**Background**

A robotics club enters outdoor contests in which a robot must find its own way along park paths. It needs a small differential drive robot that sees with the club's own stereo camera. Members carry it to events by car and repair it themselves with hand tools.

**Goals**

- Drive at 0.9 m/s or more on level ground, and climb and descend paths of 1 in 10, stopping without tipping over.
- Run for 3 hours at an average draw of 45 W, electronics included.
- Hold the camera lenses at least 550 mm above the ground. Turn the view 80° to each side and 40° above the horizon.
- Find obstacles without contact, ahead and to both sides.
- Register a touch by any upright obstacle taller than 100 mm, across the middle 200 mm of the front, before the body or any sensor is hit.
- Carry a stop button on top that takes the power from all drives, while the computer stays on.

**Constraints**

- One robot a year.
- Packed for the car: at most 600 mm long, 520 mm wide and 300 mm high.
- Ready to run: at most 7 kg.
- At least 50 mm of clearance under the body.
- Outdoor use on gravel, asphalt and short grass, in dry weather; paths may be damp.
- The club's computer is a board of 160 × 135 mm with fixing holes 110 × 111 mm apart, fed with 12 V. The camera board is 90 × 46 mm, with two lenses 60 mm apart.
- Batteries and circuit boards must come out with hand tools, without damage to the body.
- The maker is a small prototype works with machining, 3D printing, woodworking, sheet metal, laser cutting and welding, and with outside suppliers for castings, mouldings, circuit boards and finishing.

**Design reasoning**

### What a park path asks

I plan for 5.8 kg, or 57 N. On a 1 in 10 climb over soft gravel, with drag at a tenth of the weight, the robot needs 5.7 + 5.7 = 11.4 N. On two wheels of 85 mm radius that is 0.48 N m each. For potholes I take three times the static wheel load. The energy is 3 h × 45 W = 135 Wh.

### Two driven wheels and a caster

Four driven wheels would cross rough ground better. But a second pair adds two gearmotors of 450 g and two wheels of 430 g. Less about 0.3 kg for the caster, that makes 7.3 kg, over the limit. Two driven wheels in front and one free wheel behind also turn without scrubbing.

The wheels are bought 170 × 60 mm buggy wheels. The axle is then 85 mm up, the drive bay's underside 60 mm and its fan guard 56 mm. With 120 mm wheels the same bay would hang at 35 mm.

### Keeping the tail down

Braking can lift the caster. Lead batteries for 135 Wh would weigh nearly 4 kg at 35 Wh/kg. Four LiFePO4 cells give 12.8 V × 14.5 Ah = 186 Wh for 1.84 kg.

All four lie behind the axle, on average 126 mm back. That alone moves the centre of mass 1.84 × 126 / 5.8 = 40 mm rearward. I estimate the centre at 61 mm behind the axle and 123 mm up with the mast raised, so the tail lifts at 9.81 × 61 / 123 = 4.9 m/s². With the cells over the axle it would lift at 1.7 m/s². The controller's ramps are set to 2 m/s²; at 3 m/s², down a path of 1 in 10, the overturning moment would be (3 + 1) × 123 / (9.8 × 61) = 82% of the restoring one.

### Motors that reach into the wheels

Each wheel has a 12 V motor with a 50.9:1 planetary gearbox, rated 1.5 N m and 5 N m at peak. At 6000 rpm the wheel turns at 118 rpm, which is 1.05 m/s.

With the gearboxes inside the walls, only 58 mm would remain between the motors, and the 66 × 70 mm motor controller would not fit. So each gearbox sits in a turned aluminium cup flanged to the outside of the wall. Its face is then 12 mm from the tyre's middle. A 70 N bump bends the 8 mm shaft with 0.84 N m, about 17 MPa. Plywood saddles hold the motor's inner end, 48 mm inside the wall.

The aluminium hub drives the rim through a 24 mm hexagon. Its D bore bears on 11.5 mm of the shaft's flat. Peak torque presses there with 3 × 5000 / (7 × 11.5) = 186 MPa, or about 205 MPa with the set screw's hole taken off, below the alloy's yield of about 275 MPa. The bore is milled, then broached to size.

### A hull from one thickness of plywood

The shell, drive bay included, has about 0.4 m² of wall. In 2 mm plywood that is 0.58 kg; in 1 mm aluminium it is 1.08 kg, and it needs folding. For one robot a year, laser-cut plywood needs no tooling. Tabs with 0.2 mm of play locate the panels for gluing.

Screws do not hold in a 2 mm edge, so 7 mm spruce strips line the joints that must open. The floor lies 104 mm up, 0.5 mm above the motors' steel rings. Cutting off the rear corners reduces the hull's sweep in a spin from 325 to 292 mm.

### The caster's pin

A 100 × 24 mm skate wheel trails its swivel by 62 mm. Its load is greatest in reverse, when it swings under the hull: 57 × 61 / 211 = 16 N, or 49 N in a bump. That bends the pin with 3.1 N m.

The floor alone would flex, so the 10 mm stainless pin also passes through a shelf 45 mm higher, and each level takes 68 N. Below, a milled aluminium block turns on two 6800 bearings. Two laser-cut aluminium cheeks carry the wheel.

### A mast that folds

A fixed mast cannot meet both 550 mm in use and 300 mm packed. A telescope needs guides and a long cable store. A mast hinged on the deck needs one servo and lies along the hull. It is a plywood box with lattice skins.

With the hinge at the front edge of the deck, the panned and tilted camera would reach 67 mm ahead of the bumper, which yields 9 mm; a guard would stand in its view. So the hinge stands 67 + 9 = 76 mm further back, 9 mm ahead of the axle. Two spruce cross beams stiffen the deck there, since 2 mm plywood alone would let the mast sway.

I estimate mast and head at 0.3 kg, centred 260 mm from the pivot: 0.77 N m when level. The servo gives 1.1 N m rated and 3.4 N m at stall, and lifts for about 1.5 s. Once upright, the weight lies past the pivot and a toe rests on the holder's base, so on level ground the mast stays up without power.

Pan and tilt use two smaller servos of 0.35 N m. The camera asks about 0.04 N m of the tilt. The tilt cradle and camera bracket are bent aluminium.

### Feeling and hearing obstacles

Two sonars on micro servos sweep 90° to each side of straight ahead. A 260 × 60 mm bumper slides 9 mm on four turned pins and presses foam pads on two force sensors. Pressed home, its plate is still 1.3 mm ahead of the sonars at their most forward angle.

### Power and leads

The drives take at most 2 × 8 A, the servo converter 4.2 A and the rest 2 A, so the main fuse is 25 A. The stop button drops one relay that feeds both motors and all five servos. The computer has its own 12 V converter ahead of that relay.

Leads to the deck have service loops, so it can be laid beside the open hull. The camera's flat cable has a fold along the mast that pays out as the head turns.

### Putting it together

1. Glue floor, bulkheads, ribs and saddles, then walls and beams, with the motor cups already on the side walls. Fit the bumper.
2. Slide each gearmotor outward through its saddle from the middle of the bay. Fit hubs and caster.
3. Fit boards and cells.
4. Build up the deck on the bench, plug it in and screw it down.
5. Fit the sonars, wheels and belly cover.

Once the sonars are unscrewed from their horns, ten screws open the deck; five open the cover.

### Check against the brief

- **Speed:** 1.05 m/s at 6000 rpm; under load, to be tested.
- **Slope, climbing:** 0.48 N m against 1.5 N m rated; to be tested with the current limit that keeps the tail down, since gear friction helps in braking but hinders in climbing.
- **Slope, stopping:** to be tested. Downhill at 2 m/s² the overturning moment is (2 + 1) × 123 / (9.8 × 61) = 62% of the restoring one. Peak torque would lift the tail; the bumper's lower edge then meets the ground at about 40°, before the balance point at 58° on level ground, but with little margin on this slope, where that point is at about 46°. So the current limit is set to less than the 57 × 61 / 123 × 0.085 / 2 = 1.20 N m at each wheel that lifts the tail; its value is to be found by test.
- **Running time:** met, 186 / 45 = 4.1 h without the brakes, which may draw up to 186 / 3 − 45 = 17 W while held open.
- **Lens height:** met, 559 mm with the camera level.
- **View:** met, 90° to each side and 46° up.
- **Obstacles without contact:** met in coverage; range outdoors to be tested.
- **Touch:** met in geometry for hull, sonars and raised camera, whose lenses at worst stand level with the bumper pressed home; the force sensors' response is to be tested.
- **Stop button:** met. Standing still after a stop is missed on a slope: there are no brakes, so the robot may creep, and facing uphill its mast may sink back. Each wheel needs a spring-applied brake that stops the robot on the slope without lifting the tail, so between the 5.7 × 0.085 / 2 = 0.24 N m that only holds it and the 1.20 N m that lifts the tail; on the motor's shaft, 1.20 / 50.9 = 0.024 N m would already be too much. Its room, weight and current have to be worked out. A catch must lock the raised mast, also against a stop in reverse.
- **Packed size:** met, 524 × 468 × 266 mm with the caster trailing.
- **Mass:** not shown. The bought units weigh 4.7 kg and the shell 0.58 kg, which leaves 0.5 kg of the planned 5.8 kg for all other wood and metal, the screws and the leads. That looks too little, so every piece has to be summed and the loads corrected to match. The brakes and mast catch, not counted here, may add only what then remains to 7 kg.
- **Clearance:** met, 56 mm under the hull; the caster's cheeks reach down to 36 mm beside their wheel.
- **Outdoor use:** not shown yet; the drag assumed for gravel and short grass is to be measured. Damp paths are to be tested, since splashes can enter by the belly fan and the sensor windows. A splash shield for the fan, clear panes for the windows and varnish for the plywood are not in the model yet and have to be worked out.
- **Computer and camera boards:** met; both fit on their own hole patterns.
- **Service:** met. With the deck off, the cells lift out upward once their straps and leads are released; the boards unscrew from their standoffs.
- **Volume:** met, with no moulds or dies.

The lift servo works at up to 0.77 / 1.1 = 70% of its rating and will run warm if the mast is raised often. The rubber band that holds the folded mast must be pulled off by hand before a run.

The model below has no brakes, mast catch or splash protection. I will not release it for building until all three are worked out and drawn in, and the summed mass is within 7 kg.

design.py (build123d, millimetres) builds the pieces and their assembly, and ends with product, the parts list, where each made piece names the folder of its shop programs. Its other words: bodies: what moves as one, the first standing still; joins: how the copies of a body hold; joints: a tree, each at 0 in the pose drawn; after: joints that move first; holds_by: the pair that keeps a setting, or hand, or load; loose: taken away before the rest moves; stops: copies that meet at the end of a range; couples: gears, screws, belts and cables; rolls: how it runs on the floor; cables: drawn only; order: each copy with the way it comes from, and how far; show: about six seconds of the product at work; along: threaded on before the wire is fixed; bends: pressed aside as the other moves; yearly: how many are made in a year; spec: the ratings, loads, sizes and flows of such a product; drives: what moves each axis; tools: tool points with their payload; unit: two parts of one bought reducer or screw. Part 1 of 3:

FILE: design.py
"""ARBot: a plywood differential drive robot with a folding camera mast. +x is rearward, -y its left."""
from math import atan2, acos, cos, degrees, hypot, radians, sin, sqrt, tan

from build123d import *


# ---------------------------------------------------------------- hull
PLY, BEAM, PLAY = 2, 7, 0.2  # aircraft plywood, spruce, play of a tab in its slot
FRONT, RAMP_FOOT, BAY_REAR, KNEE, REAR = -110, -92, 72, 188, 288
HALF = 150
TAIL = HALF - (REAR - KNEE)  # half the rear wall
BAY_Z, FLOOR_Z, DECK_Z = 60, 104, 171
INNER, ON_COVER, ON_FLOOR, UNDER_DECK = HALF - PLY, BAY_Z + PLY, FLOOR_Z + PLY, DECK_Z - PLY
BEAM_Y, BEAM_Z = INNER - BEAM / 2, UNDER_DECK - BEAM
CORNER = hypot(REAR - KNEE, HALF - TAIL)
RAMP = hypot(RAMP_FOOT - FRONT, FLOOR_Z - BAY_Z)
RAMP_ANGLE = degrees(atan2(RAMP_FOOT - FRONT, FLOOR_Z - BAY_Z))
SIDES = (-1, 1)
DECK_TABS = [(FRONT + PLY, -71), (-41, 7), (37, 86), (116, 166)]
FLOOR_TABS = [(-85, -50), (82, 111), (136, 162)]
CORNER_TABS = [(22, 54), (87, 119)]
FRONT_TABS = [(-120, -70), (-25, 25), (70, 120)]
REAR_TABS = [(-40, -25), (25, 40)]
COVER_TABS, COVER_REAR_TAB, COVER_FRONT = [(-63, -33), (12, 42)], (-15, 15), -90
FINGER_Z, FINGER = (125, 150), 1.5  # where the corner walls meet their neighbours
FRONT_TAB_Z, BAY_TAB_Z, RAMP_TAB = (119, 140), (74, 89), (-32, -15)
BAY_WALL_TABS = [(-45, -15), (15, 45)]
BULKHEAD_X, BULKHEAD_TAB_Z = (76, 169), (125, 146)
BULKHEAD_FEET = [(-125, -95), (-15, 15), (95, 125)]
WINDOW_Y, WINDOW_Z = (18, 68), (118, 161)
CASTER_WALL_X, CASTER_TAB_Z, CASTER_FEET = 257, (129, 144), [(-35, -25), (25, 35)]
SHELF_Z, SHELF_HALF, SHELF_TAB = 150, 10, 8
FLOOR_HOLES = [(51, 84, 20), (54, -56, 24), (-85, 127, 22)]
DECK_HOLE, DECK_HOLE_D = (-79, 90), 16
SPARE_D, DECK_SPARES_X, FLOOR_SPARES = 3, (81, 90, 183, 206), [(31, 88), (-34, 137)]  # small open holes; the cover's slots end in such holes too
FITTING, FITTING_D = (62, 151), 12  # charging socket left, fuse holder right
SWITCH, SWITCH_D = (28, 135), 19
STOP, STOP_D, STOP_DEPTH, STOP_POLE = (208, 72), 22, 44, 13  # the 22 mm panel hole of IEC 60947-5-1
SIDE_SCREWS_X, CORNER_SCREWS, FRONT_SCREW_Y, COVER_SCREWS_X = (-18, 140), (38, 104), 136, (-48, 27)
CORNER_BEAM, BAY_REAR_BEAM, DECK_BEAM, CROSS_BEAM, LEDGE_Y, LEDGE = (32, 126), 180, (-100, 70), (4, 138), 52, 9
M2_HOLE, M2_CLOSE, M3_HOLE, M3_CLOSE, M3_CORE = 2.4, 2.2, 3.4, 3.2, 2.5
PILOT, SINK_D = 1.2, 4.2  # for 2 mm wood screws
PRESS, GLUE_GAP = 0.01, 0.03  # how much smaller a seat is than its bearing, or larger if that is glued in

# ---------------------------------------------------------------- bumper: pressed home, it still stands ahead of the sonars
BUMPER_HALF, BUMPER_Z, BUMPER_R, BUMPER_TRAVEL, PAD, PAD_T = 130, (90, 150), 5, 9, (38, 28), 25
SENSOR_Y, SENSOR_Z, SENSOR, SENSOR_T, SENSOR_TAIL, SENSOR_HOLE = 70, 128, 44, 0.5, 42, 10  # FSR 406
BUMPER_PINS, BUMPER_PIN_D, BUMPER_STEM_D, BUMPER_HOLE, BUMPER_WASHER = [(s * 124, z) for s in SIDES for z in (117, 137)], 10, 6, 6.5, (3.2, 9, 0.8)
BUMPER_X, BUMPER_BEAM, BUMPER_PIN_L, BUMPER_SHOULDER = FRONT - PAD_T, 2 * (BUMPER_HALF - BUMPER_R), PAD_T + PLY, PAD_T - BUMPER_TRAVEL

# ---------------------------------------------------------------- drive; sizes along the axle are from the robot's middle
WHEEL_D, WHEEL_Y = 170, 201
AXLE_Z = WHEEL_D / 2
RIB_X, RIB_TAB_Z, RIB_FEET, RIB_HEADS = 21, (78, 92), [(-90, -30), (30, 90)], [(-135, -105), (50, 70), (105, 135)]
RIB_WINDOW, RIB_WINDOW_Z, RIB_HOLE_Y, RIB_HOLE_D, SADDLE_Y = 43, 72, 57, 20, 96
MOTOR_D, FLUX_RING_D, FLUX_RING = 36, 37, (95, 141)
ENCODER_END, MOTOR_END, GEARBOX_END, GEARBOX_FACE, SHAFT_END = 70, 89, 146, 189, 209
SHAFT_D, SHAFT_FLAT, FLAT_START, PILOT_D, FACE_CIRCLE, RATIO = 8, 3, 197, 22, 28, 50.9  # the face of a 36 mm planetary gearbox
CUP_D, CUP_BORE, CUP_PILOT, CUP_BOTTOM, CUP_FLANGE_D, CUP_FLANGE_T = 41, 36.2, PILOT_D + 0.06, 3, 54, 5
CUP_SCREWS = [(u * 17, v * 15.5) for u in SIDES for v in SIDES]
BAY_NOTCH, EDGE, LEAD_IN = 3, 0.3, 0.5
HUB_START, HUB_SHOULDER, HUB_HEX, HUB_BORE_DEPTH = 194.5, 212, 24, 15  # the 24 mm hexagon of 1/5 scale wheels
HUB_FLATS = HUB_HEX - 0.1
HUB_MOUTH, HUB_CORE, HUB_D_FLAT = (8.1, 3), (5.8, 17), SHAFT_FLAT + 0.02  # round mouth, and the pilot hole whose end takes the broach's chips (diameter, depth); flat of the D bore
HUB_SPIGOT_D, HUB_SPIGOT, HUB_RELIEF, HUB_STUD_D, HUB_CHAMFER, HUB_END, SET_SCREW_Y = 9.9, 7.5, (6.2, 2), 8, 1, 234, 202
RIM_FACE, RIM_R, RIM_HALF, BEAD_R, RIB_PITCH, RIB_W, TREAD, BLOCKS = 220, 50, 25, 56, 8.2, 5.6, 3.5, 32

# ---------------------------------------------------------------- caster
SWIVEL_X, SWIVEL_ANGLE, TRAIL, CASTER_D, CASTER_W = 273, 35, 62, 100, 24
CASTER_Z = CASTER_D / 2
BLOCK, BLOCK_Z, BLOCK_BORE = 25, (78, 102), 13.4
SWIVEL_BEARING, WHEEL_BEARING = (10, 12.9, 19, 5), (8, 12.5, 22, 7)  # 6800 and 608: bore, inner ring, outside, width
CHEEK_T, CHEEK_R, CHEEK_TOP, CHEEK_KNEE = 2, 14, 101, 27
CHEEK_SCREWS, TAPPED = [(-9, 86), (-9, 94), (23, 95)], 9
BLOCK_TAIL_Z = 91, CHEEK_TOP  # the block's tail runs over the tyre to the cheeks' knees
AXLE_D, AXLE_L, AXLE_HOLE, AXLE_THREAD, AXLE_CORE, AXLE_TAPPED = 7.97, 24.8, 5.3, 5, 4.2, 10
SLEEVE_BORE, TUBE_D, COLLAR_D, COLLAR_T, SPACER_D = 10.2, 16, 20, 1, 12.8
PIN_D, PIN_Z, PIN_THREAD, PIN_THREADED, PIN_FLANGE_T, PIN_CHAMFER = 9.98, (63, 167), 10, (14, 16), 1.5, 1  # the swivel's pin, threaded at both ends
TUBE_L, SPACER_L = SHELF_Z - ON_FLOOR - PLY, BLOCK_Z[1] - BLOCK_Z[0] - 2 * SWIVEL_BEARING[3]

# ---------------------------------------------------------------- standard servo: z along the shaft, from the horn's face
SERVO_X, SERVO_W, SERVO_Z, SERVO_LUG_X, SERVO_LUG_Z = (-30.3, 10.3), 20, (-44, -7), (-37, 17), (-17, -14.5)
SERVO_HOLES = [(x, y) for x in (-34, 14) for y in (-5, 5)]  # 48 x 10
SERVO_OFFSET = -sum(SERVO_X) / 2  # from the middle of the case to the shaft
SERVO_WINDOW, SERVO_NOTCH, SERVO_NOTCH_END = (41.2, 20.4), 5, 14  # for cases up to 41 long, and the notch that passes the lead
NUT_PLATE, NUT_PLATE_T, NUT_PLATE_HOLES = (5.6, 16), 2, [(0, y) for _, y in SERVO_HOLES[:2]]
LIFT_HORN_D, HEAD_HORN_D, HORN_T, HORN_BOSS, HORN_R, HORN_EYE = 22, 24, 3, 1, 7, 5
HORN_HOLES = [(HORN_R, 0), (0, HORN_R), (-HORN_R, 0), (0, -HORN_R)]
PIVOT_BEARING, PIVOT_SPACER = (3, 4.6, 8, 4), 2  # F693ZZ, flange 9.5 x 1

# ---------------------------------------------------------------- mast
LIFT_X, LIFT_Z, MAST_HALF, MAST_Z, MAST_END = -9, 185, 29, (174, 200), 288  # so far back, the raised camera never stands ahead of the pressed bumper
MAST_IN, MAST_MID = MAST_HALF - PLY, sum(MAST_Z) / 2
MAST_START, MAST_SKIN_START, EAR_R = -6, 12, 11
MAST_RIB_X, MAST_END_X = (36, 164), MAST_END - BEAM - PLY
MAST_TABS, MAST_RIB_TAB_Z, MAST_RIB_TAB = [(MAST_SKIN_START, 61), (115, 165), (216, 266)], (181, 193), 10
LATTICE, LATTICE_BAY, LATTICE_HALF, STRUT = [(68, -1), (118, 1), (172, -1), (222, 1)], 40, 21, 5
MAST_CABLE_SLOT, MAST_FOOT_X = (42, 62, 180, 194), 270
HOLDER_X, HOLDER_Y, HOLDER_TOP, HOLDER_CAP_X, PIVOT_PLATE_X = (-27, 29), (-22, 26), 197, (-21, 8), (-21, 3)
TOE_X = LIFT_X - (LIFT_Z - DECK_Z - PLY)  # the raised mast stands on the holder's base with the toe of its right side
HOLDER_FEET, PIVOT_FOOT, HOLDER_HEAD = [(-24, -12), (14, 26)], (-16, -2), (-14, -2)
SERVO_PLATE_Y, PIVOT_PLATE_Y = -MAST_IN - SERVO_LUG_Z[0], MAST_IN - 1 - PIVOT_SPACER - PLY
OUTER_PLATE_X, OUTER_FOOT, OUTER_PLATE_R = (HOLDER_X[0], 2 * LIFT_X - HOLDER_X[0]), (-23, 5), 8
OUTER_PLATE_Y = PIVOT_PLATE_Y + PLY + 2 * PIVOT_SPACER + PIVOT_BEARING[3]
HOLDER_SCREWS = [(x, y) for x in (-17, 20) for y in (-16.5, 11)]

# ---------------------------------------------------------------- camera head; plate and board: x across, y up, z ahead of the tilt axis
PAN_X, PAN_Y = MAST_END - SERVO_LUG_Z[0], -SERVO_OFFSET
CRADLE_T, CRADLE_AXIS, CRADLE_H, CRADLE_HALF, CRADLE_NECK, CRADLE_SPARE = 1.5, 14, 24.5, 28, 19, 3
CRADLE_Y = (-MAST_IN + 1 + PIVOT_SPACER, MAST_IN + SERVO_LUG_Z[0])  # outer faces of the pivot flange and of the ears
CRADLE_GAP, CRADLE_RELIEF = SERVO_WINDOW[0] / 2, 1.5
CRADLE_HORN = [(SERVO_OFFSET + HORN_R * cos(radians(a)), PAN_Y + HORN_R * sin(radians(a))) for a in (45, 135, 225, 315)]
TILT_X, TILT_Z, STOWED, PAN_ANGLE = PAN_X + CRADLE_AXIS, MAST_MID + 2 * SERVO_OFFSET, 14, 7
BRACKET_T, BRACKET_REACH, BRACKET_BASE, BRACKET_SHOULDER, BRACKET_R, BRACKET_EYE = 2, 26, (9, 34), (8, 12), 12.5, 8
BRACKET_SCREWS = [(x, y) for x in (-13, 13) for y in (20, 29)]
CAMERA_HALF, CAMERA_Y, POST, POSTS, LENSES = 45, (15, 61), 15, [(-39, 21), (39, 21), (0, 55)], [(-30, 46), (30, 46)]
LENS_SCREW, LENS_HOLDER_H, LENS_RING, LENS_NECK, CAMERA_PLUG, PCB = 10, 14, 2, 17, (0, 22), 1.6
BOARD_Z = BRACKET_REACH + PLY + POST

# ---------------------------------------------------------------- sonars; holder: y ahead of the servo's shaft, z above the deck
SONAR_X, SONAR_Y, SONAR_ANGLE = -92, 126.5, 45
MICRO_X, MICRO_W, MICRO_HOLES, MICRO_TOP, MICRO_HORN = (-17, 6), 12, (-19.5, 8.5), 12, 7  # SG90
FOOT_HALF, FOOT_BACK, FOOT_TAB, SONAR_AHEAD, SONAR_HALF, SONAR_TOP = 20, -9, 8, 10, 24, 38
GUSSET_X, GUSSET, GUSSET_TAB_Z, SONAR_Z, SONAR_NOTCH = 11, (14, 12), (17, 22), 26, (8, 31)
SONAR_SCREWS = [(-20.5, SONAR_Z - 8), (20.5, SONAR_Z + 8)]  # HC-SR04
SONAR_SPACER = 2  # room for the chips on its back

# ---------------------------------------------------------------- cells, boards and fans
CELL_D, CELL_L, CELL_POLE, CELL_Z, STRAP_W = 40, 152, 3, 129, 5
CELLS = [(128, 108, 0), (128, -108, 180), (101, 0, 90), (146, 0, 270)]  # middle, and the way its plus pole points; all lie behind the axle
SIDE_CELLS, MIDDLE_CELLS = (0, 1), (2, 3)  # the side cells lie in notches of the bulkheads, the middle ones in cradles
CRADLES_AT, STRAPS_AT, CELL_CRADLE_HALF, CELL_CRADLE_H, CELL_CRADLE_TAB = (-25, 35), (-38, 48), 18, 14, 8
BAR_W, BAR_T, BAR_HOLE, LUG_L, LUG_D, POLE_WASHER = 14, 1, 6.6, 18, 5.5, (6.4, 10, 0.7)
STOPS_AT, CELL_STOP_HALF, CELL_STOP_H = (-CELL_L / 2 - 0.5 - PLY, CELL_L / 2 + 0.5), 12, 12
STANDOFF, TALL_STANDOFF = 10, 25
# a board: its outline x0, x1, y0, y1 and its holes
BMS = (-100, -36, -138, 80), [(x, y) for x in (-86, -41) for y in (-133, 75)]
CONTROLLER = (-28, 38, -30, 40), [(x, y) for x in (0, 33) for y in (-25, 35)]
INTERFACE = (24, 62, -39, 33), [(x, y) for x in (46, 58) for y in (-35, 29)]
COMPUTER_PLUG, BUMPER_PLUG, CONTROLLER_PLUG, ODOMETER_PLUG_X = (56, -12), (56, 16), (46, 10), 33  # on the interface board
CONVERTER = (-88, -45, 88, 109), [(-82, 92), (-51, 105)]
REGULATOR = (-52, -32, 115, 135), [(-36, 131), (-36, 119)]
ODOMETER, ODOMETER_HOLES, ODOMETER_LENS, ODOMETER_WINDOW = (53, 127.5), [(x, y) for x in (-13, 13) for y in (-10.5, 10.5)], 3, 18
COMPUTER = (-94, 41, -140, 20), [(x, y) for x in (-80, 31) for y in (-115, -5)]
PMOD_X, JACK_Y = [-57 + k * 22.86 for k in (-1, 0, 1)], -20  # its Pmod sockets, 0.9 inch apart, and its supply jack
ADAPTER = (-94, -20, 22, 58), [(x, y) for x in (-90, -28) for y in (35, 54)]
ADAPTER_PLUGS = {"camera": (-77, 36), "interface": (-52, 36), "right sonar": (-79, 45), "left sonar": (-67, 45), "heading": (-54, 45), "receiver": (-40, 45), "supply": (-78, 53), "servos": (-40, 53)}
POWER = (-17, 41, 24, 114), [(x, y) for x in (-13, 37) for y in (28, 110)]
POWER_PLUGS = {"battery": (32, 99), "drives": (32, 38), "servos": (-7, 38), "charger": (-2, 77), "switch": (8, 98), "stop": (-12, 58), "computer": (-12, 72), "regulator": (-12, 82),
               "rear fan": (-12, 92), "belly fan": (-12, 101)}
STABILISER = (-17, 17, 119, 140), [(-13, 123), (13, 136)]
SERVO_BOARD = (-100, -24, 60, 118), [(x, y) for x in (-96, -28) for y in (64, 114)]
RECEIVER = (180, 216, -72, -46), [(184, -68), (212, -50)]
HEADING = (213, 249, -16, 17), [(217, -12), (245, 13)]  # on the centre line, where the fields of the side cells and their leads cancel
BAY_BOARD_Z, HULL_BOARD_Z, INTERFACE_Z = FLOOR_Z - STANDOFF - PCB, ON_FLOOR + STANDOFF, FLOOR_Z - TALL_STANDOFF - PCB
FAN_X, FAN, FAN_HOLES, FAN_T, GUARD_T = -56, 60, 50, 15, 4
REAR_FAN_AT, REAR_FAN, REAR_FAN_HOLES, REAR_FAN_T, REAR_GUARD_T = (-25, 133), 30, 24, 10, 2
BAND_X, BAND_W, BAND_T, BAND_OFF, FLAT_D, FLAT_Y = 166, 5, 1, 250, 1.27, 12

CUT = Mode.SUBTRACT
X, Y, Z = Vector(1, 0, 0), Vector(0, 1, 0), Vector(0, 0, 1)


# ================================================================ features
def patch(u0, u1, v0, v1, mode=Mode.ADD, radius=0):
    """A rectangle from edge to edge in the open sketch."""
    with Locations(((u0 + u1) / 2, (v0 + v1) / 2)):
        if radius:
            RectangleRounded(abs(u1 - u0), abs(v1 - v0), radius, mode=mode)
        else:
            Rectangle(abs(u1 - u0), abs(v1 - v0), mode=mode)


def slot(u0, u1, v0, v1):
    """The slot or notch for a tab of that size."""
    patch(min(u0, u1) - PLAY / 2, max(u0, u1) + PLAY / 2, min(v0, v1) - PLAY / 2, max(v0, v1) + PLAY / 2, CUT)


def holes(d, points):
    with Locations(*points):
        Circle(d / 2, mode=CUT)


def outline(*points, mode=Mode.ADD):
    """A polygon through these points, whichever way round they run."""
    area = sum(a[0] * b[1] - b[0] * a[1] for a, b in zip(points, points[1:] + points[:1]))
    Polygon(*(points if area > 0 else points[::-1]), align=None, mode=mode)


def slab(x0, x1, y0, y1, z0, z1, mode=Mode.ADD):
    """A block from face to face in the open part."""
    with Locations(((x0 + x1) / 2, (y0 + y1) / 2, (z0 + z1) / 2)):
        Box(abs(x1 - x0), abs(y1 - y0), abs(z1 - z0), mode=mode)


def pegs(d, z0, z1, points=((0, 0),), mode=Mode.ADD):
    """Cylinders along z in the open part."""
    with Locations(*[(x, y, (z0 + z1) / 2) for x, y in points]):
        Cylinder(d / 2, abs(z1 - z0), mode=mode)


def bores(d, z0, z1, points=((0, 0),)):
    pegs(d, z0, z1, points, CUT)


def drilled(d, depth):
    """A blind hole down from the open locations, ending in the drill's point."""
    point = d / 2 / tan(radians(59))
    pegs(d, 0, -depth, mode=CUT)
    with Locations((0, 0, -depth - point / 2)):
        Cone(0, d / 2, point, mode=CUT)


def section(*points):
    """Half the section of a round piece, as (radius, z)."""
    with BuildSketch(Plane.XZ) as half:
        outline(*points)
    return half.sketch


def hexagon(across, z=0):
    with BuildSketch(Plane.XY.offset(z)) as sketch:
        RegularPolygon(across / 2, 6, major_radius=False)
    return sketch.sketch


def square(pitch, middle=(0, 0)):
    return [(middle[0] + u * pitch / 2, middle[1] + v * pitch / 2) for u in SIDES for v in SIDES]


def tangent(point, centre, radius, hand):
    """Where a line from the point touches the circle."""
    du, dv = point[0] - centre[0], point[1] - centre[1]
    angle = atan2(dv, du) + hand * acos(radius / hypot(du, dv))
    return centre[0] + radius * cos(angle), centre[1] + radius * sin(angle)


def at(point, way=Z, x=None):
    """The place of a piece whose z points that way."""
    way = Vector(way)
    return Plane(origin=point, z_dir=way, x_dir=x if x is not None else Y if abs(way.X) > 0.9 else X).location


def across(x):
    """The place of a panel that is drawn in y and z, with its front face at x."""
    return Plane.YZ.offset(x).location


def along(y):
    """The place of a panel that is drawn in x and z, with its left face at y."""
    return Plane.XZ.offset(-y - PLY).location


def corner_point(s, run, inset):
    """A point that far along a corner wall from the knee, and that far inside its outer face."""
    return KNEE + (run - inset) / sqrt(2), s * (HALF - (run + inset) / sqrt(2))


def cell_place(k):
    """The place of a cell on the floor: x along it, from its middle."""
    x, y, heading = CELLS[k]
    return Location((x, y, 0), heading % 180)


DECK_SCREWS = [(x, s * BEAM_Y) for s in SIDES for x in SIDE_SCREWS_X] + [corner_point(s, run, PLY + BEAM / 2) for s in SIDES for run in CORNER_SCREWS] + [(FRONT + PLY + BEAM / 2, s * FRONT_SCREW_Y) for s in SIDES]
COVER_SCREWS = [(x, s * BEAM_Y) for s in SIDES for x in COVER_SCREWS_X] + [(BAY_REAR - PLY - BEAM / 2, 0)]
ODOMETER_POSTS = [(ODOMETER[0] + x, s * ODOMETER[1] + y) for s in SIDES for x, y in ODOMETER_HOLES]
BAY_POSTS = BMS[1] + CONTROLLER[1] + CONVERTER[1] + REGULATOR[1] + ODOMETER_POSTS
HULL_POSTS = COMPUTER[1] + ADAPTER[1] + POWER[1] + STABILISER[1] + SERVO_BOARD[1] + RECEIVER[1] + HEADING[1]
MICRO_SCREWS = [(SONAR_X, s * (SONAR_Y + x)) for s in SIDES for x in MICRO_HOLES]
LIFT_SCREWS = [(LIFT_X - x, LIFT_Z + y) for x, y in SERVO_HOLES]
PAN_SCREWS = [(PAN_Y - x, MAST_MID + y) for x, y in SERVO_HOLES]
SERVO_ENDS = [x for x, _ in SERVO_HOLES[::2]]


# ================================================================ hull panels
def hull_plan(inset, side_tabs):
    """The outline of floor and deck, with their tabs."""
    mitre = inset * tan(radians(22.5))
    half = [(FRONT + inset, HALF - inset), (KNEE - mitre, HALF - inset), (REAR - inset, TAIL - mitre)]
    outline(*half, *[(x, -y) for x, y in reversed(half)])
    for s in SIDES:
        for x0, x1 in side_tabs:
            patch(max(x0, FRONT + inset), x1, s * HALF, s * (HALF - 2 * PLY))
        for r0, r1 in CORNER_TABS:
            outline(corner_point(s, r0, 0), corner_point(s, r1, 0), corner_point(s, r1, 2 * PLY), corner_point(s, r0, 2 * PLY))
    for tab in FRONT_TABS:
        patch(FRONT, FRONT + 2 * PLY, *tab)
    for tab in REAR_TABS:
        patch(REAR - 2 * PLY, REAR, *tab)


def countersinks(points, z, way):
    with Locations(*[at((x, y, z), way) for x, y in points]):
        CounterSinkHole(M2_HOLE / 2, SINK_D / 2, counter_sink_angle=90)


def make_floor():
    with BuildPart() as floor:
        with BuildSketch():
            hull_plan(PLY, FLOOR_TABS)
            for x in BULKHEAD_X:
                for foot in BULKHEAD_FEET:
                    slot(x, x + PLY, *foot)
            for foot in CASTER_FEET:
                slot(CASTER_WALL_X, CASTER_WALL_X + PLY, *foot)
            for tab in BAY_WALL_TABS:
                slot(BAY_REAR - PLY, BAY_REAR, *tab)
            for s in SIDES:
                for head in RIB_HEADS:
                    slot(s * RIB_X, s * (RIB_X + PLY), *head)
            for k in range(len(CELLS)):
                with Locations(cell_place(k)):
                    for x in CRADLES_AT * (k in MIDDLE_CELLS) + STOPS_AT:
                        slot(x, x + PLY, -CELL_CRADLE_TAB, CELL_CRADLE_TAB)
                    for x, s in [(x, s) for x in STRAPS_AT for s in SIDES]:
                        patch(x - STRAP_W / 2 - 0.5, x + STRAP_W / 2 + 0.5, s * (CELL_D / 2 - 0.5), s * (CELL_D / 2 + 1.5), CUT)
            for x, y, d in FLOOR_HOLES:
                holes(d, [(x, y)])
            holes(M3_HOLE, BAY_POSTS + HULL_POSTS + INTERFACE[1])
            holes(SPARE_D, FLOOR_SPARES)
            holes(SLEEVE_BORE, [(SWIVEL_X, 0)])
        extrude(amount=PLY)
    return floor.part


def make_deck():
    with BuildPart() as deck:
        with BuildSketch():
            hull_plan(PLY + PLAY / 2, DECK_TABS)
            holes(DECK_HOLE_D, [(DECK_HOLE[0], s * DECK_HOLE[1]) for s in SIDES])
            holes(STOP_D + 0.3, [STOP])
            holes(SPARE_D, [(x, 0) for x in DECK_SPARES_X])
            holes(M3_HOLE, HOLDER_SCREWS)
            for s in SIDES:
                slot(SONAR_X - MICRO_W / 2, SONAR_X + MICRO_W / 2, *[s * (SONAR_Y + x) for x in MICRO_X])
            holes(M2_HOLE, MICRO_SCREWS)
        extrude(amount=PLY)
        countersinks(DECK_SCREWS, PLY, Z)
    return deck.part


def make_side_wall():
    with BuildPart() as wall:
        with BuildSketch():
            outline((FRONT, DECK_Z), (FRONT, FLOOR_Z), (RAMP_FOOT, BAY_Z), (BAY_REAR, BAY_Z), (BAY_REAR, FLOOR_Z), (KNEE, FLOOR_Z), (KNEE, DECK_Z))
            for x0, x1 in DECK_TABS:
                slot(FRONT if x0 == FRONT + PLY else x0, x1, UNDER_DECK, DECK_Z)
            for tab in FLOOR_TABS:
                slot(*tab, FLOOR_Z, ON_FLOOR)
            for tab in COVER_TABS:
                slot(*tab, BAY_Z, ON_COVER)
            for x in BULKHEAD_X:
                slot(x, x + PLY, *BULKHEAD_TAB_Z)
            for s in SIDES:
                slot(s * RIB_X, s * (RIB_X + PLY), *RIB_TAB_Z)
            slot(FRONT, FRONT + PLY, *FRONT_TAB_Z)
            slot(BAY_REAR - PLY, BAY_REAR, *BAY_TAB_Z)
            slot(KNEE - FINGER, KNEE, *FINGER_Z)
            with Locations(Location((FRONT, FLOOR_Z), RAMP_ANGLE)):
                slot(0, PLY, *RAMP_TAB)
            holes(FLUX_RING_D + 2 * PLAY, [(0, AXLE_Z)])
            holes(M3_HOLE, [(u, AXLE_Z + v) for u, v in CUP_SCREWS])
            holes(FITTING_D + PLAY, [FITTING])
        extrude(amount=PLY)
    return wall.part


def edge_notches(tabs):
    """The notches of a wall for the tabs of floor and deck."""
    for tab in tabs:
        slot(*tab, FLOOR_Z, ON_FLOOR)
        slot(*tab, UNDER_DECK, DECK_Z)


def make_corner_wall():
    crossing = (CASTER_WALL_X - KNEE) * sqrt(2)  # the caster bulkhead's tab passes at 45 degrees
    with BuildPart() as wall:
        with BuildSketch():
            patch(FINGER, CORNER - FINGER, FLOOR_Z, DECK_Z)
            patch(0, CORNER, *FINGER_Z)
            edge_notches(CORNER_TABS)
            slot(crossing, crossing + PLY * (1 + sqrt(2)), *CASTER_TAB_Z)
        extrude(amount=PLY)
    return wall.part


def make_rear_wall():
    with BuildPart() as wall:
        with BuildSketch():
            patch(-TAIL, TAIL, FLOOR_Z, DECK_Z)
            edge_notches(REAR_TABS)
            for s in SIDES:
                slot(s * (TAIL - FINGER), s * TAIL, *FINGER_Z)
            slot(-SHELF_TAB, SHELF_TAB, SHELF_Z, SHELF_Z + PLY)
            holes(REAR_FAN - 4, [REAR_FAN_AT])
            holes(M3_HOLE, square(REAR_FAN_HOLES, REAR_FAN_AT))
            holes(SWITCH_D + PLAY, [SWITCH])
        extrude(amount=PLY)
    return wall.part


def make_front_wall():
    with BuildPart() as wall:
        with BuildSketch():
            patch(-INNER, INNER, FLOOR_Z, DECK_Z)
            patch(-HALF, HALF, *FRONT_TAB_Z)
            edge_notches(FRONT_TABS)
            holes(BUMPER_HOLE, BUMPER_PINS)
            holes(SENSOR_HOLE, [(s * (SENSOR_Y - SENSOR_TAIL), SENSOR_Z) for s in SIDES])  # for the force sensors' tails
        extrude(amount=PLY)
    return wall.part


def make_ramp():
    with BuildPart() as ramp:
        with BuildSketch():
            patch(-INNER, INNER, -RAMP, -1)
            patch(-HALF, HALF, *RAMP_TAB)
        extrude(amount=PLY)
    return ramp.part


def beam_notches(z0, z1):
    for s in SIDES:
        patch(s * (INNER - BEAM - PLAY), s * HALF, z0 - PLAY, z1 + PLAY, CUT)


def make_bay_wall():
    with BuildPart() as wall:
        with BuildSketch():
            patch(-INNER, INNER, BAY_Z, FLOOR_Z)
            patch(-HALF, HALF, *BAY_TAB_Z)
            for tab in BAY_WALL_TABS:
                patch(*tab, FLOOR_Z, ON_FLOOR)
            slot(*COVER_REAR_TAB, BAY_Z, ON_COVER)
        extrude(amount=PLY)
    return wall.part


def make_bulkhead():
    with BuildPart() as wall:
        with BuildSketch():
            patch(-INNER, INNER, ON_FLOOR, UNDER_DECK)
            patch(-HALF, HALF, *BULKHEAD_TAB_Z)
            for foot in BULKHEAD_FEET:
                patch(*foot, FLOOR_Z, ON_FLOOR)
            beam_notches(BEAM_Z, UNDER_DECK)
            for s in SIDES:
                patch(s * WINDOW_Y[0], s * WINDOW_Y[1], *WINDOW_Z, CUT, radius=6)
            for y in [CELLS[k][1] for k in SIDE_CELLS]:
                with Locations((y, DECK_Z)):
                    SlotOverall(2 * (DECK_Z - CELL_Z) + CELL_D, CELL_D + 2 * PLAY, rotation=90, mode=CUT)
        extrude(amount=PLY)
    return wall.part


def make_caster_bulkhead():
    outer = HALF - (CASTER_WALL_X + PLY - KNEE)
    inner, clear = outer - PLY * sqrt(2), outer - (PLY + BEAM) * sqrt(2) - PLAY
    with BuildPart() as wall:
        with BuildSketch():
            patch(-inner, inner, ON_FLOOR, BEAM_Z - PLAY)
            patch(-clear, clear, ON_FLOOR, UNDER_DECK)
            patch(-outer - PLY, outer + PLY, *CASTER_TAB_Z)
            for foot in CASTER_FEET:
                patch(*foot, FLOOR_Z, ON_FLOOR)
            slot(-SHELF_TAB, SHELF_TAB, SHELF_Z, SHELF_Z + PLY)
            holes(REAR_FAN, [(s * SWITCH[0], SWITCH[1]) for s in SIDES])  # air and switch leads
        extrude(amount=PLY)
    return wall.part


def make_caster_shelf():
    with BuildPart() as shelf:
        with BuildSketch():
            patch(CASTER_WALL_X + PLY - SWIVEL_X, REAR - PLY - SWIVEL_X, -SHELF_HALF, SHELF_HALF)
            patch(CASTER_WALL_X - SWIVEL_X, REAR - SWIVEL_X, -SHELF_TAB, SHELF_TAB)
            holes(SLEEVE_BORE, [(0, 0)])
        extrude(amount=PLY)
    return shelf.part


def make_caster_pad():
    with BuildPart() as pad:
        with BuildSketch():
            patch(CASTER_WALL_X + PLY - SWIVEL_X, REAR - PLY - SWIVEL_X, -TAIL + PLY, TAIL - PLY)
            holes(SLEEVE_BORE, [(0, 0)])
        extrude(amount=PLY)
    return pad.part


def make_motor_rib():
    with BuildPart() as rib:
        with BuildSketch():
            patch(-INNER, INNER, ON_COVER, FLOOR_Z)
            patch(-HALF, HALF, *RIB_TAB_Z)
            for foot in RIB_FEET:
                patch(*foot, BAY_Z, ON_COVER)
            for head in RIB_HEADS:
                patch(*head, FLOOR_Z, ON_FLOOR)
            beam_notches(ON_COVER, ON_COVER + BEAM)
            patch(-RIB_WINDOW, RIB_WINDOW, RIB_WINDOW_Z, ON_FLOOR + BEAM, CUT, radius=3)
            holes(RIB_HOLE_D, [(s * RIB_HOLE_Y, AXLE_Z) for s in SIDES])
            for s in SIDES:
                slot(s * SADDLE_Y, s * (SADDLE_Y + 2 * PLY), *RIB_TAB_Z)
        extrude(amount=PLY)
    return rib.part


def make_motor_saddle():
    with BuildPart() as saddle:
        with BuildSketch():
            patch(-RIB_X, RIB_X, ON_COVER, FLOOR_Z)
            patch(-RIB_X - PLY, RIB_X + PLY, *RIB_TAB_Z)
            holes(FLUX_RING_D + PLAY, [(0, AXLE_Z)])
            patch(-MOTOR_D / 4, MOTOR_D / 4, AXLE_Z, FLOOR_Z, CUT)
        extrude(amount=PLY)
    return saddle.part


def make_belly_cover():
    with BuildPart() as cover:
        with BuildSketch():
            patch(COVER_FRONT, BAY_REAR - PLY - PLAY / 2, -INNER + PLAY / 2, INNER - PLAY / 2)
            for tab in COVER_TABS:
                patch(*tab, -HALF, HALF)
            patch(0, BAY_REAR, *COVER_REAR_TAB)
            for s, foot in [(s, foot) for s in SIDES for foot in RIB_FEET]:
                slot(s * RIB_X, s * (RIB_X + PLY), *foot)
                holes(SPARE_D, [(s * (RIB_X + PLY / 2), y) for y in foot])
            holes(ODOMETER_WINDOW, [(ODOMETER[0] + ODOMETER_LENS, s * ODOMETER[1]) for s in SIDES])
            holes(FAN - 4, [(FAN_X, 0)])
            holes(M3_HOLE, square(FAN_HOLES, (FAN_X, 0)))
        extrude(amount=PLY)
        countersinks(COVER_SCREWS, 0, -Z)
    return cover.part


def make_cell_cradle():
    with BuildPart() as cradle:
        with BuildSketch():
            patch(-CELL_CRADLE_HALF, CELL_CRADLE_HALF, ON_FLOOR, ON_FLOOR + CELL_CRADLE_H)
            patch(-CELL_CRADLE_TAB, CELL_CRADLE_TAB, FLOOR_Z, ON_FLOOR)
            holes(CELL_D, [(0, CELL_Z)])
            patch(-CELL_D / 2 + 4, CELL_D / 2 - 4, CELL_Z - 12, CELL_Z, CUT)
        extrude(amount=PLY)
    return cradle.part


def make_cell_stop():  # takes a cell's end in a crash
    with BuildPart() as stop:
        with BuildSketch():
            patch(-CELL_STOP_HALF, CELL_STOP_HALF, ON_FLOOR, ON_FLOOR + CELL_STOP_H)
            patch(-CELL_CRADLE_TAB, CELL_CRADLE_TAB, FLOOR_Z, ON_FLOOR)
        extrude(amount=PLY)
    return stop.part


def make_bumper():
    with BuildPart() as bumper:
        with BuildSketch():
            patch(-BUMPER_HALF, BUMPER_HALF, *BUMPER_Z, radius=BUMPER_R)
            holes(M3_HOLE, BUMPER_PINS)
        extrude(amount=PLY)
    return bumper.part


def make_bumper_pad():
    with BuildPart() as pad:
        with BuildSketch():
            RectangleRounded(*PAD, 3)
        extrude(amount=PAD_T)
    return pad.part


def make_bumper_pin():  # its stem slides and rocks in the front wall, and its shoulder ends the travel
    r, stem, core = BUMPER_PIN_D / 2, BUMPER_STEM_D / 2, M3_CORE / 2
    with BuildPart() as pin:
        revolve(section((core, 0), (r - EDGE, 0), (r, EDGE), (r, BUMPER_SHOULDER), (stem, BUMPER_SHOULDER), (stem, BUMPER_PIN_L - EDGE), (stem - EDGE, BUMPER_PIN_L), (core, BUMPER_PIN_L)), Axis.Z)
        bores(3, 0, TAPPED)
        bores(3, BUMPER_PIN_L - TAPPED, BUMPER_PIN_L)
    return pin.part


# ================================================================ spruce beams: along x, the screwed face at z = BEAM
SIDE_BEAM_X = (FRONT + PLY + BEAM, KNEE - 3)
BAY_BEAM_X = (COVER_FRONT, BAY_REAR - PLY)


def beam(x0, x1, pilots=()):
    slab(x0, x1, -BEAM / 2, BEAM / 2, 0, BEAM)
    if pilots:
        bores(PILOT, 0, BEAM, [(x, 0) for x in pilots])


def make_side_beam():
    with BuildPart() as part:
        beam(*SIDE_BEAM_X, SIDE_SCREWS_X)
    return part.part


def make_corner_beam():
    with BuildPart() as part:
        beam(*CORNER_BEAM, CORNER_SCREWS)
    return part.part


def make_front_beam():
    with BuildPart() as part:
        beam(-INNER, INNER, (-FRONT_SCREW_Y, FRONT_SCREW_Y))
    return part.part


def make_deck_beam():
    with BuildPart() as part:
        beam(*DECK_BEAM)
    return part.part


def make_cross_beam():  # stiffens the deck at the mast's hinge
    with BuildPart() as part:
        beam(*CROSS_BEAM)
    return part.part


def make_bumper_beam():
    with BuildPart() as part:
        beam(-BUMPER_BEAM / 2, BUMPER_BEAM / 2)
    return part.part


def make_bay_beam():
    with BuildPart() as part:
        beam(*BAY_BEAM_X, COVER_SCREWS_X)
        slab(-RIB_X, RIB_X, -BEAM, BEAM, 0, BAY_NOTCH, CUT)  # clears the motor
    return part.part


def make_bay_rear_beam():
    with BuildPart() as part:
        beam(-BAY_REAR_BEAM / 2, BAY_REAR_BEAM / 2, (0,))
    return part.part


def make_cover_ledge():
    lean = BEAM / 2 * tan(radians(RAMP_ANGLE))
    with BuildPart() as ledge:
        with BuildSketch(Plane.XZ):
            outline((lean, 0), (LEDGE, 0), (LEDGE, BEAM), (-lean, BEAM))
        extrude(amount=BEAM / 2, both=True)
    return ledge.part


# ================================================================ drive: z is the distance from the robot's middle
FACE_SCREWS = [(FACE_CIRCLE / 2 * cos(radians(a)), FACE_CIRCLE / 2 * sin(radians(a))) for a in (0, 90, 180, 270)]
CUP_END = GEARBOX_FACE + CUP_BOTTOM


def make_motor_cup():
    r, rim, bore, pilot, flange = CUP_D / 2, CUP_FLANGE_D / 2, CUP_BORE / 2, CUP_PILOT / 2, HALF + CUP_FLANGE_T
    with BuildPart() as cup:
        revolve(section((bore + LEAD_IN, HALF), (rim, HALF), (rim, flange), (r, flange), (r, CUP_END - LEAD_IN), (r - LEAD_IN, CUP_END), (pilot, CUP_END),
                        (pilot, GEARBOX_FACE + EDGE), (pilot + EDGE, GEARBOX_FACE), (bore, GEARBOX_FACE), (bore, HALF + LEAD_IN)), Axis.Z)
        bores(3, HALF, flange, CUP_SCREWS)
        bores(M3_HOLE, GEARBOX_FACE, CUP_END, FACE_SCREWS)
    return cup.part


def make_wheel_hub():
    r, stud, neck = HUB_SPIGOT_D / 2, HUB_STUD_D / 2, HUB_SHOULDER + HUB_SPIGOT
    with BuildPart() as hub:
        extrude(hexagon(HUB_FLATS, HUB_START), HUB_SHOULDER - HUB_START)
        revolve(section((0, HUB_SHOULDER), (r, HUB_SHOULDER), (r, neck - LEAD_IN), (r - LEAD_IN, neck), (HUB_RELIEF[0] / 2, neck), (HUB_RELIEF[0] / 2, neck + HUB_RELIEF[1]),
                        (stud, neck + HUB_RELIEF[1]), (stud, HUB_END - HUB_CHAMFER), (stud - HUB_CHAMFER, HUB_END), (0, HUB_END)), Axis.Z)
        with Locations(at((0, 0, HUB_START), -Z)):
            drilled(*HUB_CORE)
        with BuildSketch(Plane.XY.offset(HUB_START)):  # the D bore carries the torque; the set screw only keeps the hub on
            Circle(SHAFT_D / 2)
            patch(-SHAFT_D, SHAFT_D, HUB_D_FLAT, SHAFT_D, CUT)
        extrude(amount=HUB_BORE_DEPTH, mode=CUT)
        bores(HUB_MOUTH[0], HUB_START, HUB_START + HUB_MOUTH[1])
        revolve(section((0, HUB_START), (SHAFT_D / 2 + LEAD_IN, HUB_START), (0, HUB_START + SHAFT_D / 2 + LEAD_IN)), Axis.Z, mode=CUT)
        with Locations(at((0, 0, SET_SCREW_Y), Y)):
            bores(4, 0, HUB_HEX)
    return hub.part


def make_gearbox():
    with BuildPart() as box:
        pegs(MOTOR_D - 0.1, GEARBOX_END, GEARBOX_FACE)
        pegs(PILOT_D, GEARBOX_FACE, GEARBOX_FACE + 2)
        bores(29, GEARBOX_END, GEARBOX_FACE - 14)  # the ring gear, without teeth
        bores(SHAFT_D + 0.04, GEARBOX_END, GEARBOX_FACE + 2)
        bores(3, GEARBOX_FACE - 8, GEARBOX_FACE, FACE_SCREWS)
    return box.part


def make_motor():
    with BuildPart() as motor:
        pegs(MOTOR_D, MOTOR_END, GEARBOX_END)
        pegs(FLUX_RING_D, *FLUX_RING)
        bores(24, MOTOR_END + 3, GEARBOX_END - 3)
        bores(3.24, MOTOR_END, GEARBOX_END)
    return motor.part


def make_encoder():
    with BuildPart() as cap:
        pegs(MOTOR_D - 1, ENCODER_END, MOTOR_END)
        fillet(cap.edges().sort_by(Axis.Z)[0], 2)
        bores(MOTOR_D - 5, ENCODER_END + 2, MOTOR_END)
    return cap.part


def make_rotor():
    with BuildPart() as rotor:
        pegs(3.2, ENCODER_END + 6, GEARBOX_END + 7)
        pegs(14, ENCODER_END + 6, ENCODER_END + 10)  # encoder magnet
        pegs(9, MOTOR_END + 3.2, MOTOR_END + 14)  # commutator
        pegs(23, MOTOR_END + 14, GEARBOX_END - 7)  # armature
        pegs(8, GEARBOX_END + 0.2, GEARBOX_END + 7)  # sun pinion
    return rotor.part


def make_output_shaft():
    with BuildPart() as shaft:
        pegs(28, GEARBOX_END + 1, GEARBOX_FACE - 14.1)  # the planets and their carriers, without teeth
        pegs(SHAFT_D, GEARBOX_END + 8, SHAFT_END)
        bores(8.2, GEARBOX_END, GEARBOX_END + 7.5)
        pegs(11, GEARBOX_FACE + 2.1, GEARBOX_FACE + 3)  # circlip
        slab(-SHAFT_D, SHAFT_D, SHAFT_FLAT, SHAFT_D, FLAT_START, SHAFT_END, CUT)
    return shaft.part


# the wheel's own pieces lie about its middle plane
def crown(w):
    """The tyre's outer radius that far from its middle."""
    return WHEEL_D / 2 - w * w / 85


def make_tyre():
    with BuildPart() as tyre:
        with BuildSketch(Plane.XZ):
            with BuildLine():
                Polyline((BEAD_R, 29), (BEAD_R, RIM_HALF), (RIM_R, RIM_HALF), (RIM_R, RIM_HALF - 3), (crown(26) - 7, RIM_HALF - 3), (crown(0) - 7, 0))
                ThreePointArc((BEAD_R, 29), (65, 30), (crown(28) - TREAD, 28))
                mirror(about=Plane.XZ)
                ThreePointArc((crown(28) - TREAD, 28), (crown(0) - TREAD, 0), (crown(28) - TREAD, -28))
            make_face()
        revolve(axis=Axis.Z)
        for row in range(-3, 4):
            w0, w1 = row * RIB_PITCH - RIB_W / 2, row * RIB_PITCH + RIB_W / 2
            rib = section((crown(w0) - TREAD - 1, w0), (crown(w0), w0 + 0.4), (crown(w1), w1 - 0.4), (crown(w1) - TREAD - 1, w1)) if row else section(
                (crown(0) - TREAD - 1, w0), (crown(0), w0 + 0.4), (crown(0), w1 - 0.4), (crown(0) - TREAD - 1, w1))
            with BuildPart(mode=Mode.PRIVATE) as block:
                revolve(rib, Axis.Z, 0.86 * 360 / BLOCKS if row else 360)
            with PolarLocations(0, BLOCKS if row else 1, start_angle=row % 2 * 180 / BLOCKS):
                add(block.part)
    return tyre.part


def make_tyre_foam():
    with BuildPart() as foam:
        revolve(section((RIM_R, 3 - RIM_HALF), (crown(26) - 7, 3 - RIM_HALF), (crown(0) - 7, 0), (crown(26) - 7, RIM_HALF - 3), (RIM_R, RIM_HALF - 3)), Axis.Z)
    return foam.part


def make_rim():
    face, shoulder, bore = RIM_FACE - WHEEL_Y, HUB_SHOULDER - WHEEL_Y, (HUB_SPIGOT_D + 0.1) / 2
    with BuildPart() as rim:
        revolve(section((bore, shoulder), (bore, face), (16, face), (RIM_R - 3, face + 2), (RIM_R - 3, RIM_HALF), (RIM_R, RIM_HALF), (RIM_R, -RIM_HALF), (RIM_R - 3, -RIM_HALF),
                        (RIM_R - 3, face - 3), (18, shoulder), (18, 0), (bore, 0)), Axis.Z)
        extrude(hexagon(HUB_HEX + 0.1), shoulder, mode=CUT)
        with BuildSketch() as windows:
            with PolarLocations(0, 6, start_angle=15):
                outline((21, 0), (44, -15), (46, 0), (44, 15))
            fillet(windows.vertices(), 3)
        extrude(amount=RIM_HALF, mode=CUT)
    return rim.part


def make_bead_ring():
    with BuildPart() as ring:
        revolve(section((RIM_R - 3, 0), (BEAD_R, 0), (BEAD_R, 4), (BEAD_R - 1, 5), (RIM_R - 1, 5), (RIM_R - 3, 3)), Axis.Z)
        with PolarLocations(RIM_R + 2, 10):  # its sunk screws
            bores(4, 3.5, 5)
            pegs(3.2, 3.5, 4.6)
    return ring.part


# ================================================================ caster: x along the trail, from the swivel
def make_caster_block():
    seat, width = (SWIVEL_BEARING[2] - PRESS) / 2, SWIVEL_BEARING[3]
    low, high = BLOCK_Z
    with BuildPart() as block:
        slab(-BLOCK / 2, BLOCK / 2, -BLOCK / 2, BLOCK / 2, low, high)
        slab(BLOCK / 2, CHEEK_KNEE, -BLOCK / 2, BLOCK / 2, *BLOCK_TAIL_Z)
        revolve(section((0, low), (seat + EDGE, low), (seat, low + EDGE), (seat, low + width), (BLOCK_BORE / 2, low + width), (BLOCK_BORE / 2, high - width),
                        (seat, high - width), (seat, high - EDGE), (seat + EDGE, high), (0, high)), Axis.Z, mode=CUT)
        with Locations(Plane.XZ):
            bores(M3_CORE, -BLOCK / 2, BLOCK / 2, CHEEK_SCREWS)
            for s in SIDES:
                bores(3, s * BLOCK / 2, s * (BLOCK / 2 - TAPPED), CHEEK_SCREWS)
    return block.part


def make_caster_cheek():
    axle, heel, knee = (TRAIL, CASTER_Z), (-BLOCK / 2, BLOCK_Z[0]), (CHEEK_KNEE, CHEEK_TOP)
    with BuildPart() as cheek:
        with BuildSketch():
            outline(heel, tangent(heel, axle, CHEEK_R, 1), tangent(knee, axle, CHEEK_R, -1), knee, (-BLOCK / 2, CHEEK_TOP))
            with Locations(axle):
                Circle(CHEEK_R)
            holes(M3_HOLE, CHEEK_SCREWS)
            holes(AXLE_HOLE, [axle])
        extrude(amount=CHEEK_T)
    return cheek.part


def sleeve(d, bore, length):
    """Half the section of a round spacer with broken outer edges."""
    return section((bore / 2, 0), (d / 2 - EDGE, 0), (d / 2, EDGE), (d / 2, length - EDGE), (d / 2 - EDGE, length), (bore / 2, length))


def make_caster_axle():
    with BuildPart() as axle:
        revolve(sleeve(AXLE_D, AXLE_CORE, AXLE_L), Axis.Z)
        bores(AXLE_THREAD, 0, AXLE_TAPPED)
        bores(AXLE_THREAD, AXLE_L - AXLE_TAPPED, AXLE_L)
    return axle.part


def make_swivel_pin():  # one nut clamps the bearings to its flange, the other the hull
    r, (low, high), flange = PIN_D / 2, PIN_Z, FLOOR_Z - PIN_FLANGE_T
    with BuildPart() as pin:
        revolve(section((0, low), (r - PIN_CHAMFER, low), (r, low + PIN_CHAMFER), (r, BLOCK_Z[1]), (SPACER_D / 2, BLOCK_Z[1]), (SPACER_D / 2, flange), (COLLAR_D / 2, flange),
                        (COLLAR_D / 2, FLOOR_Z), (r, FLOOR_Z), (r, high - PIN_CHAMFER), (r - PIN_CHAMFER, high), (0, high)), Axis.Z)
    return pin.part


def make_swivel_tube():
    with BuildPart() as tube:
        revolve(sleeve(TUBE_D, SLEEVE_BORE, TUBE_L), Axis.Z)
    return tube.part


def make_swivel_spacer():
    with BuildPart() as spacer:
        revolve(sleeve(SPACER_D, SLEEVE_BORE, SPACER_L), Axis.Z)
    return spacer.part


def make_swivel_collar():  # bears on the inner ring only
    with BuildPart() as collar:
        pegs(COLLAR_D, 0, COLLAR_T)
        pegs(SPACER_D, COLLAR_T, 2 * COLLAR_T)
        bores(SLEEVE_BORE, 0, 2 * COLLAR_T)
    return collar.part


def make_caster_tyre():
    with BuildPart() as tyre:
        with BuildSketch(Plane.XZ):
            with Locations((CASTER_D / 2 - 16, 0)):
                Ellipse(16, CASTER_W / 2)
            patch(0, 32, -CASTER_W, CASTER_W, CUT)
        revolve(axis=Axis.Z)
    return tyre.part

def make_caster_core():
    w, seat, step = CASTER_W / 2, (WHEEL_BEARING[2] - 4 * PRESS) / 2, CASTER_W / 2 - WHEEL_BEARING[3]
    half = [(seat - 2, step), (seat, step), (seat, w), (15, w), (18, 6), (27, 6), (30, w - 0.5), (32, w - 0.5)]
    with BuildPart() as core:
        revolve(section(*half, *[(r, -z) for r, z in reversed(half)]), Axis.Z)
        with PolarLocations(23, 7):
            bores(7, -w, w)
        with PolarLocations(24, 7, start_angle=180 / 7):
            bores(2.5, -w, w)
    return core.part


# ================================================================ mast
def servo_window(u, v):
    with Locations((u, v)):
        Rectangle(*SERVO_WINDOW, mode=CUT)


def mast_side():
    patch(MAST_START, MAST_END, *MAST_Z)
    with Locations((LIFT_X, LIFT_Z)):
        Circle(EAR_R)
    for tab in MAST_TABS:
        slot(*tab, MAST_Z[0], MAST_Z[0] + PLY)
        slot(*tab, MAST_Z[1] - PLY, MAST_Z[1])
    for x in (*MAST_RIB_X, MAST_END_X):
        slot(x, x + PLY, *MAST_RIB_TAB_Z)


def make_mast_horn_side():
    with BuildPart() as side:
        with BuildSketch():
            mast_side()
            holes(M3_CLOSE, [(LIFT_X + u, LIFT_Z + v) for u, v in HORN_HOLES])
            holes(HORN_EYE, [(LIFT_X, LIFT_Z)])
        extrude(amount=PLY)
    return side.part


def make_mast_pivot_side():
    with BuildPart() as side:
        with BuildSketch():
            mast_side()
            patch(TOE_X, MAST_START, LIFT_Z, MAST_Z[1])
            holes(PIVOT_BEARING[2] + GLUE_GAP, [(LIFT_X, LIFT_Z)])
            patch(*MAST_CABLE_SLOT, CUT, radius=4)
        extrude(amount=PLY)
    return side.part


def mast_skin():
    patch(MAST_SKIN_START, MAST_END_X, -MAST_IN, MAST_IN)
    for tab in MAST_TABS:
        patch(*tab, -MAST_HALF, MAST_HALF)
    for x in MAST_RIB_X:
        slot(x, x + PLY, -MAST_RIB_TAB, MAST_RIB_TAB)
    u, v, gap = LATTICE_BAY / 2, LATTICE_HALF, STRUT / sqrt(2)
    for x, hand in LATTICE:
        for s in SIDES:
            outline((x + u - s * u, s * hand * v), (x + u - s * u, s * hand * (gap - v)), (x + u + s * (u - gap), s * hand * v), mode=CUT)


def make_mast_top():
    with BuildPart() as top:
        with BuildSketch():
            mast_skin()
        extrude(amount=PLY)
    return top.part


def make_mast_bottom():
    with BuildPart() as bottom:
        with BuildSketch():
            mast_skin()
            patch(MAST_SKIN_START, HOLDER_X[1] + 3, 4 - MAST_IN, MAST_IN - 4, CUT)  # clears the lift servo
        extrude(amount=PLY)
    return bottom.part


def make_mast_rib():
    with BuildPart() as rib:
        with BuildSketch():
            patch(-MAST_IN, MAST_IN, MAST_Z[0] + PLY, MAST_Z[1] - PLY)
            patch(-MAST_HALF, MAST_HALF, *MAST_RIB_TAB_Z)
            patch(-MAST_RIB_TAB, MAST_RIB_TAB, *MAST_Z)
            patch(-LATTICE_HALF, LATTICE_HALF, *MAST_RIB_TAB_Z, CUT, radius=4)
        extrude(amount=PLY)
    return rib.part


def make_mast_end():
    with BuildPart() as end:
        with BuildSketch():
            patch(-MAST_IN, MAST_IN, *MAST_Z)
            patch(-MAST_HALF, MAST_HALF, *MAST_RIB_TAB_Z)
            servo_window(PAN_Y + SERVO_OFFSET, MAST_MID)
            holes(M3_CLOSE, PAN_SCREWS)
        extrude(amount=PLY)
    return end.part


SERVO_BLOCK, SERVO_BLOCK_W = MAST_Z[1] - MAST_Z[0], MAST_IN - SERVO_WINDOW[0] / 2
SERVO_BLOCK_Y = MAST_IN - SERVO_BLOCK_W / 2
SERVO_BLOCK_HOLES = [(y, SERVO_OFFSET + SERVO_ENDS[1] - SERVO_BLOCK_Y) for _, y in NUT_PLATE_HOLES]


def make_servo_block():
    with BuildPart() as block:
        slab(-SERVO_BLOCK / 2, SERVO_BLOCK / 2, -SERVO_BLOCK_W / 2, SERVO_BLOCK_W / 2, 0, BEAM)
        bores(M3_CLOSE, 0, BEAM, SERVO_BLOCK_HOLES)
    return block.part


def make_servo_nut_plate():  # takes both screws of a servo's lug, so that no spanner is needed
    with BuildPart() as plate:
        with BuildSketch():
            RectangleRounded(*NUT_PLATE, 1.5)
        extrude(amount=NUT_PLATE_T)
        bores(3, 0, NUT_PLATE_T, NUT_PLATE_HOLES)
    return plate.part


def make_lift_base():
    with BuildPart() as base:
        with BuildSketch():
            patch(*HOLDER_X, *HOLDER_Y)
            patch(*OUTER_PLATE_X, HOLDER_Y[1], OUTER_PLATE_Y + 2 * PLY)  # under the mast's toe and the outer plate
            for foot in HOLDER_FEET:
                slot(*foot, SERVO_PLATE_Y, SERVO_PLATE_Y + 2 * PLY)
            slot(*PIVOT_FOOT, PIVOT_PLATE_Y, PIVOT_PLATE_Y + PLY)
            slot(*OUTER_FOOT, OUTER_PLATE_Y, OUTER_PLATE_Y + PLY)
            holes(M3_HOLE, HOLDER_SCREWS)
        extrude(amount=PLY)
    return base.part


def make_lift_servo_plate():
    with BuildPart() as plate:
        with BuildSketch():
            patch(*HOLDER_X, DECK_Z + PLY, HOLDER_TOP)
            for foot in HOLDER_FEET:
                patch(*foot, DECK_Z, DECK_Z + PLY)
            patch(*HOLDER_HEAD, HOLDER_TOP, HOLDER_TOP + PLY)
            servo_window(LIFT_X + SERVO_OFFSET, LIFT_Z)
            with Locations((LIFT_X, LIFT_Z)):
                SlotOverall(2 * SERVO_NOTCH_END, SERVO_NOTCH, mode=CUT)
            holes(M3_HOLE, LIFT_SCREWS)
        extrude(amount=PLY)
    return plate.part


def make_lift_pivot_plate():
    with BuildPart() as plate:
        with BuildSketch():
            patch(*PIVOT_PLATE_X, DECK_Z + PLY, HOLDER_TOP)
            patch(*PIVOT_FOOT, DECK_Z, DECK_Z + PLY)
            patch(*HOLDER_HEAD, HOLDER_TOP, HOLDER_TOP + PLY)
            holes(M3_CLOSE, [(LIFT_X, LIFT_Z)])
        extrude(amount=PLY)
    return plate.part


def make_lift_outer_plate():  # with the pivot plate, it holds the screw on both sides of the mast's bearing
    pivot, (front, rear) = (LIFT_X, LIFT_Z), [(x, DECK_Z + PLY) for x in OUTER_PLATE_X]
    with BuildPart() as plate:
        with BuildSketch():
            outline(front, rear, tangent(rear, pivot, OUTER_PLATE_R, 1), tangent(front, pivot, OUTER_PLATE_R, -1))
            with Locations(pivot):
                Circle(OUTER_PLATE_R)
            patch(*OUTER_FOOT, DECK_Z, DECK_Z + PLY)
            holes(M3_CLOSE, [pivot])
        extrude(amount=PLY)
    return plate.part


def make_lift_cap():
    with BuildPart() as cap:
        with BuildSketch():
            patch(*HOLDER_CAP_X, *HOLDER_Y)
            slot(*HOLDER_HEAD, SERVO_PLATE_Y, SERVO_PLATE_Y + 2 * PLY)
            slot(*HOLDER_HEAD, PIVOT_PLATE_Y, PIVOT_PLATE_Y + PLY)
        extrude(amount=PLY)
    return cap.part


def make_servo():
    with BuildPart() as servo:
        with BuildSketch(Plane.XY.offset(SERVO_Z[0])):
            patch(*SERVO_X, -SERVO_W / 2, SERVO_W / 2, radius=1.5)
        extrude(amount=SERVO_Z[1] - SERVO_Z[0])
        with BuildSketch(Plane.XY.offset(SERVO_LUG_Z[0])):
            patch(SERVO_LUG_X[0] + 0.2, SERVO_LUG_X[1] - 0.2, -9, 9, radius=1.5)
            holes(M3_CLOSE, SERVO_HOLES)
        extrude(amount=SERVO_LUG_Z[1] - SERVO_LUG_Z[0])
        pegs(13, SERVO_Z[1], SERVO_Z[1] + 1.5)
        bores(6.06, -20, 0)
        bores(10.2, -20, -16)
    return servo.part
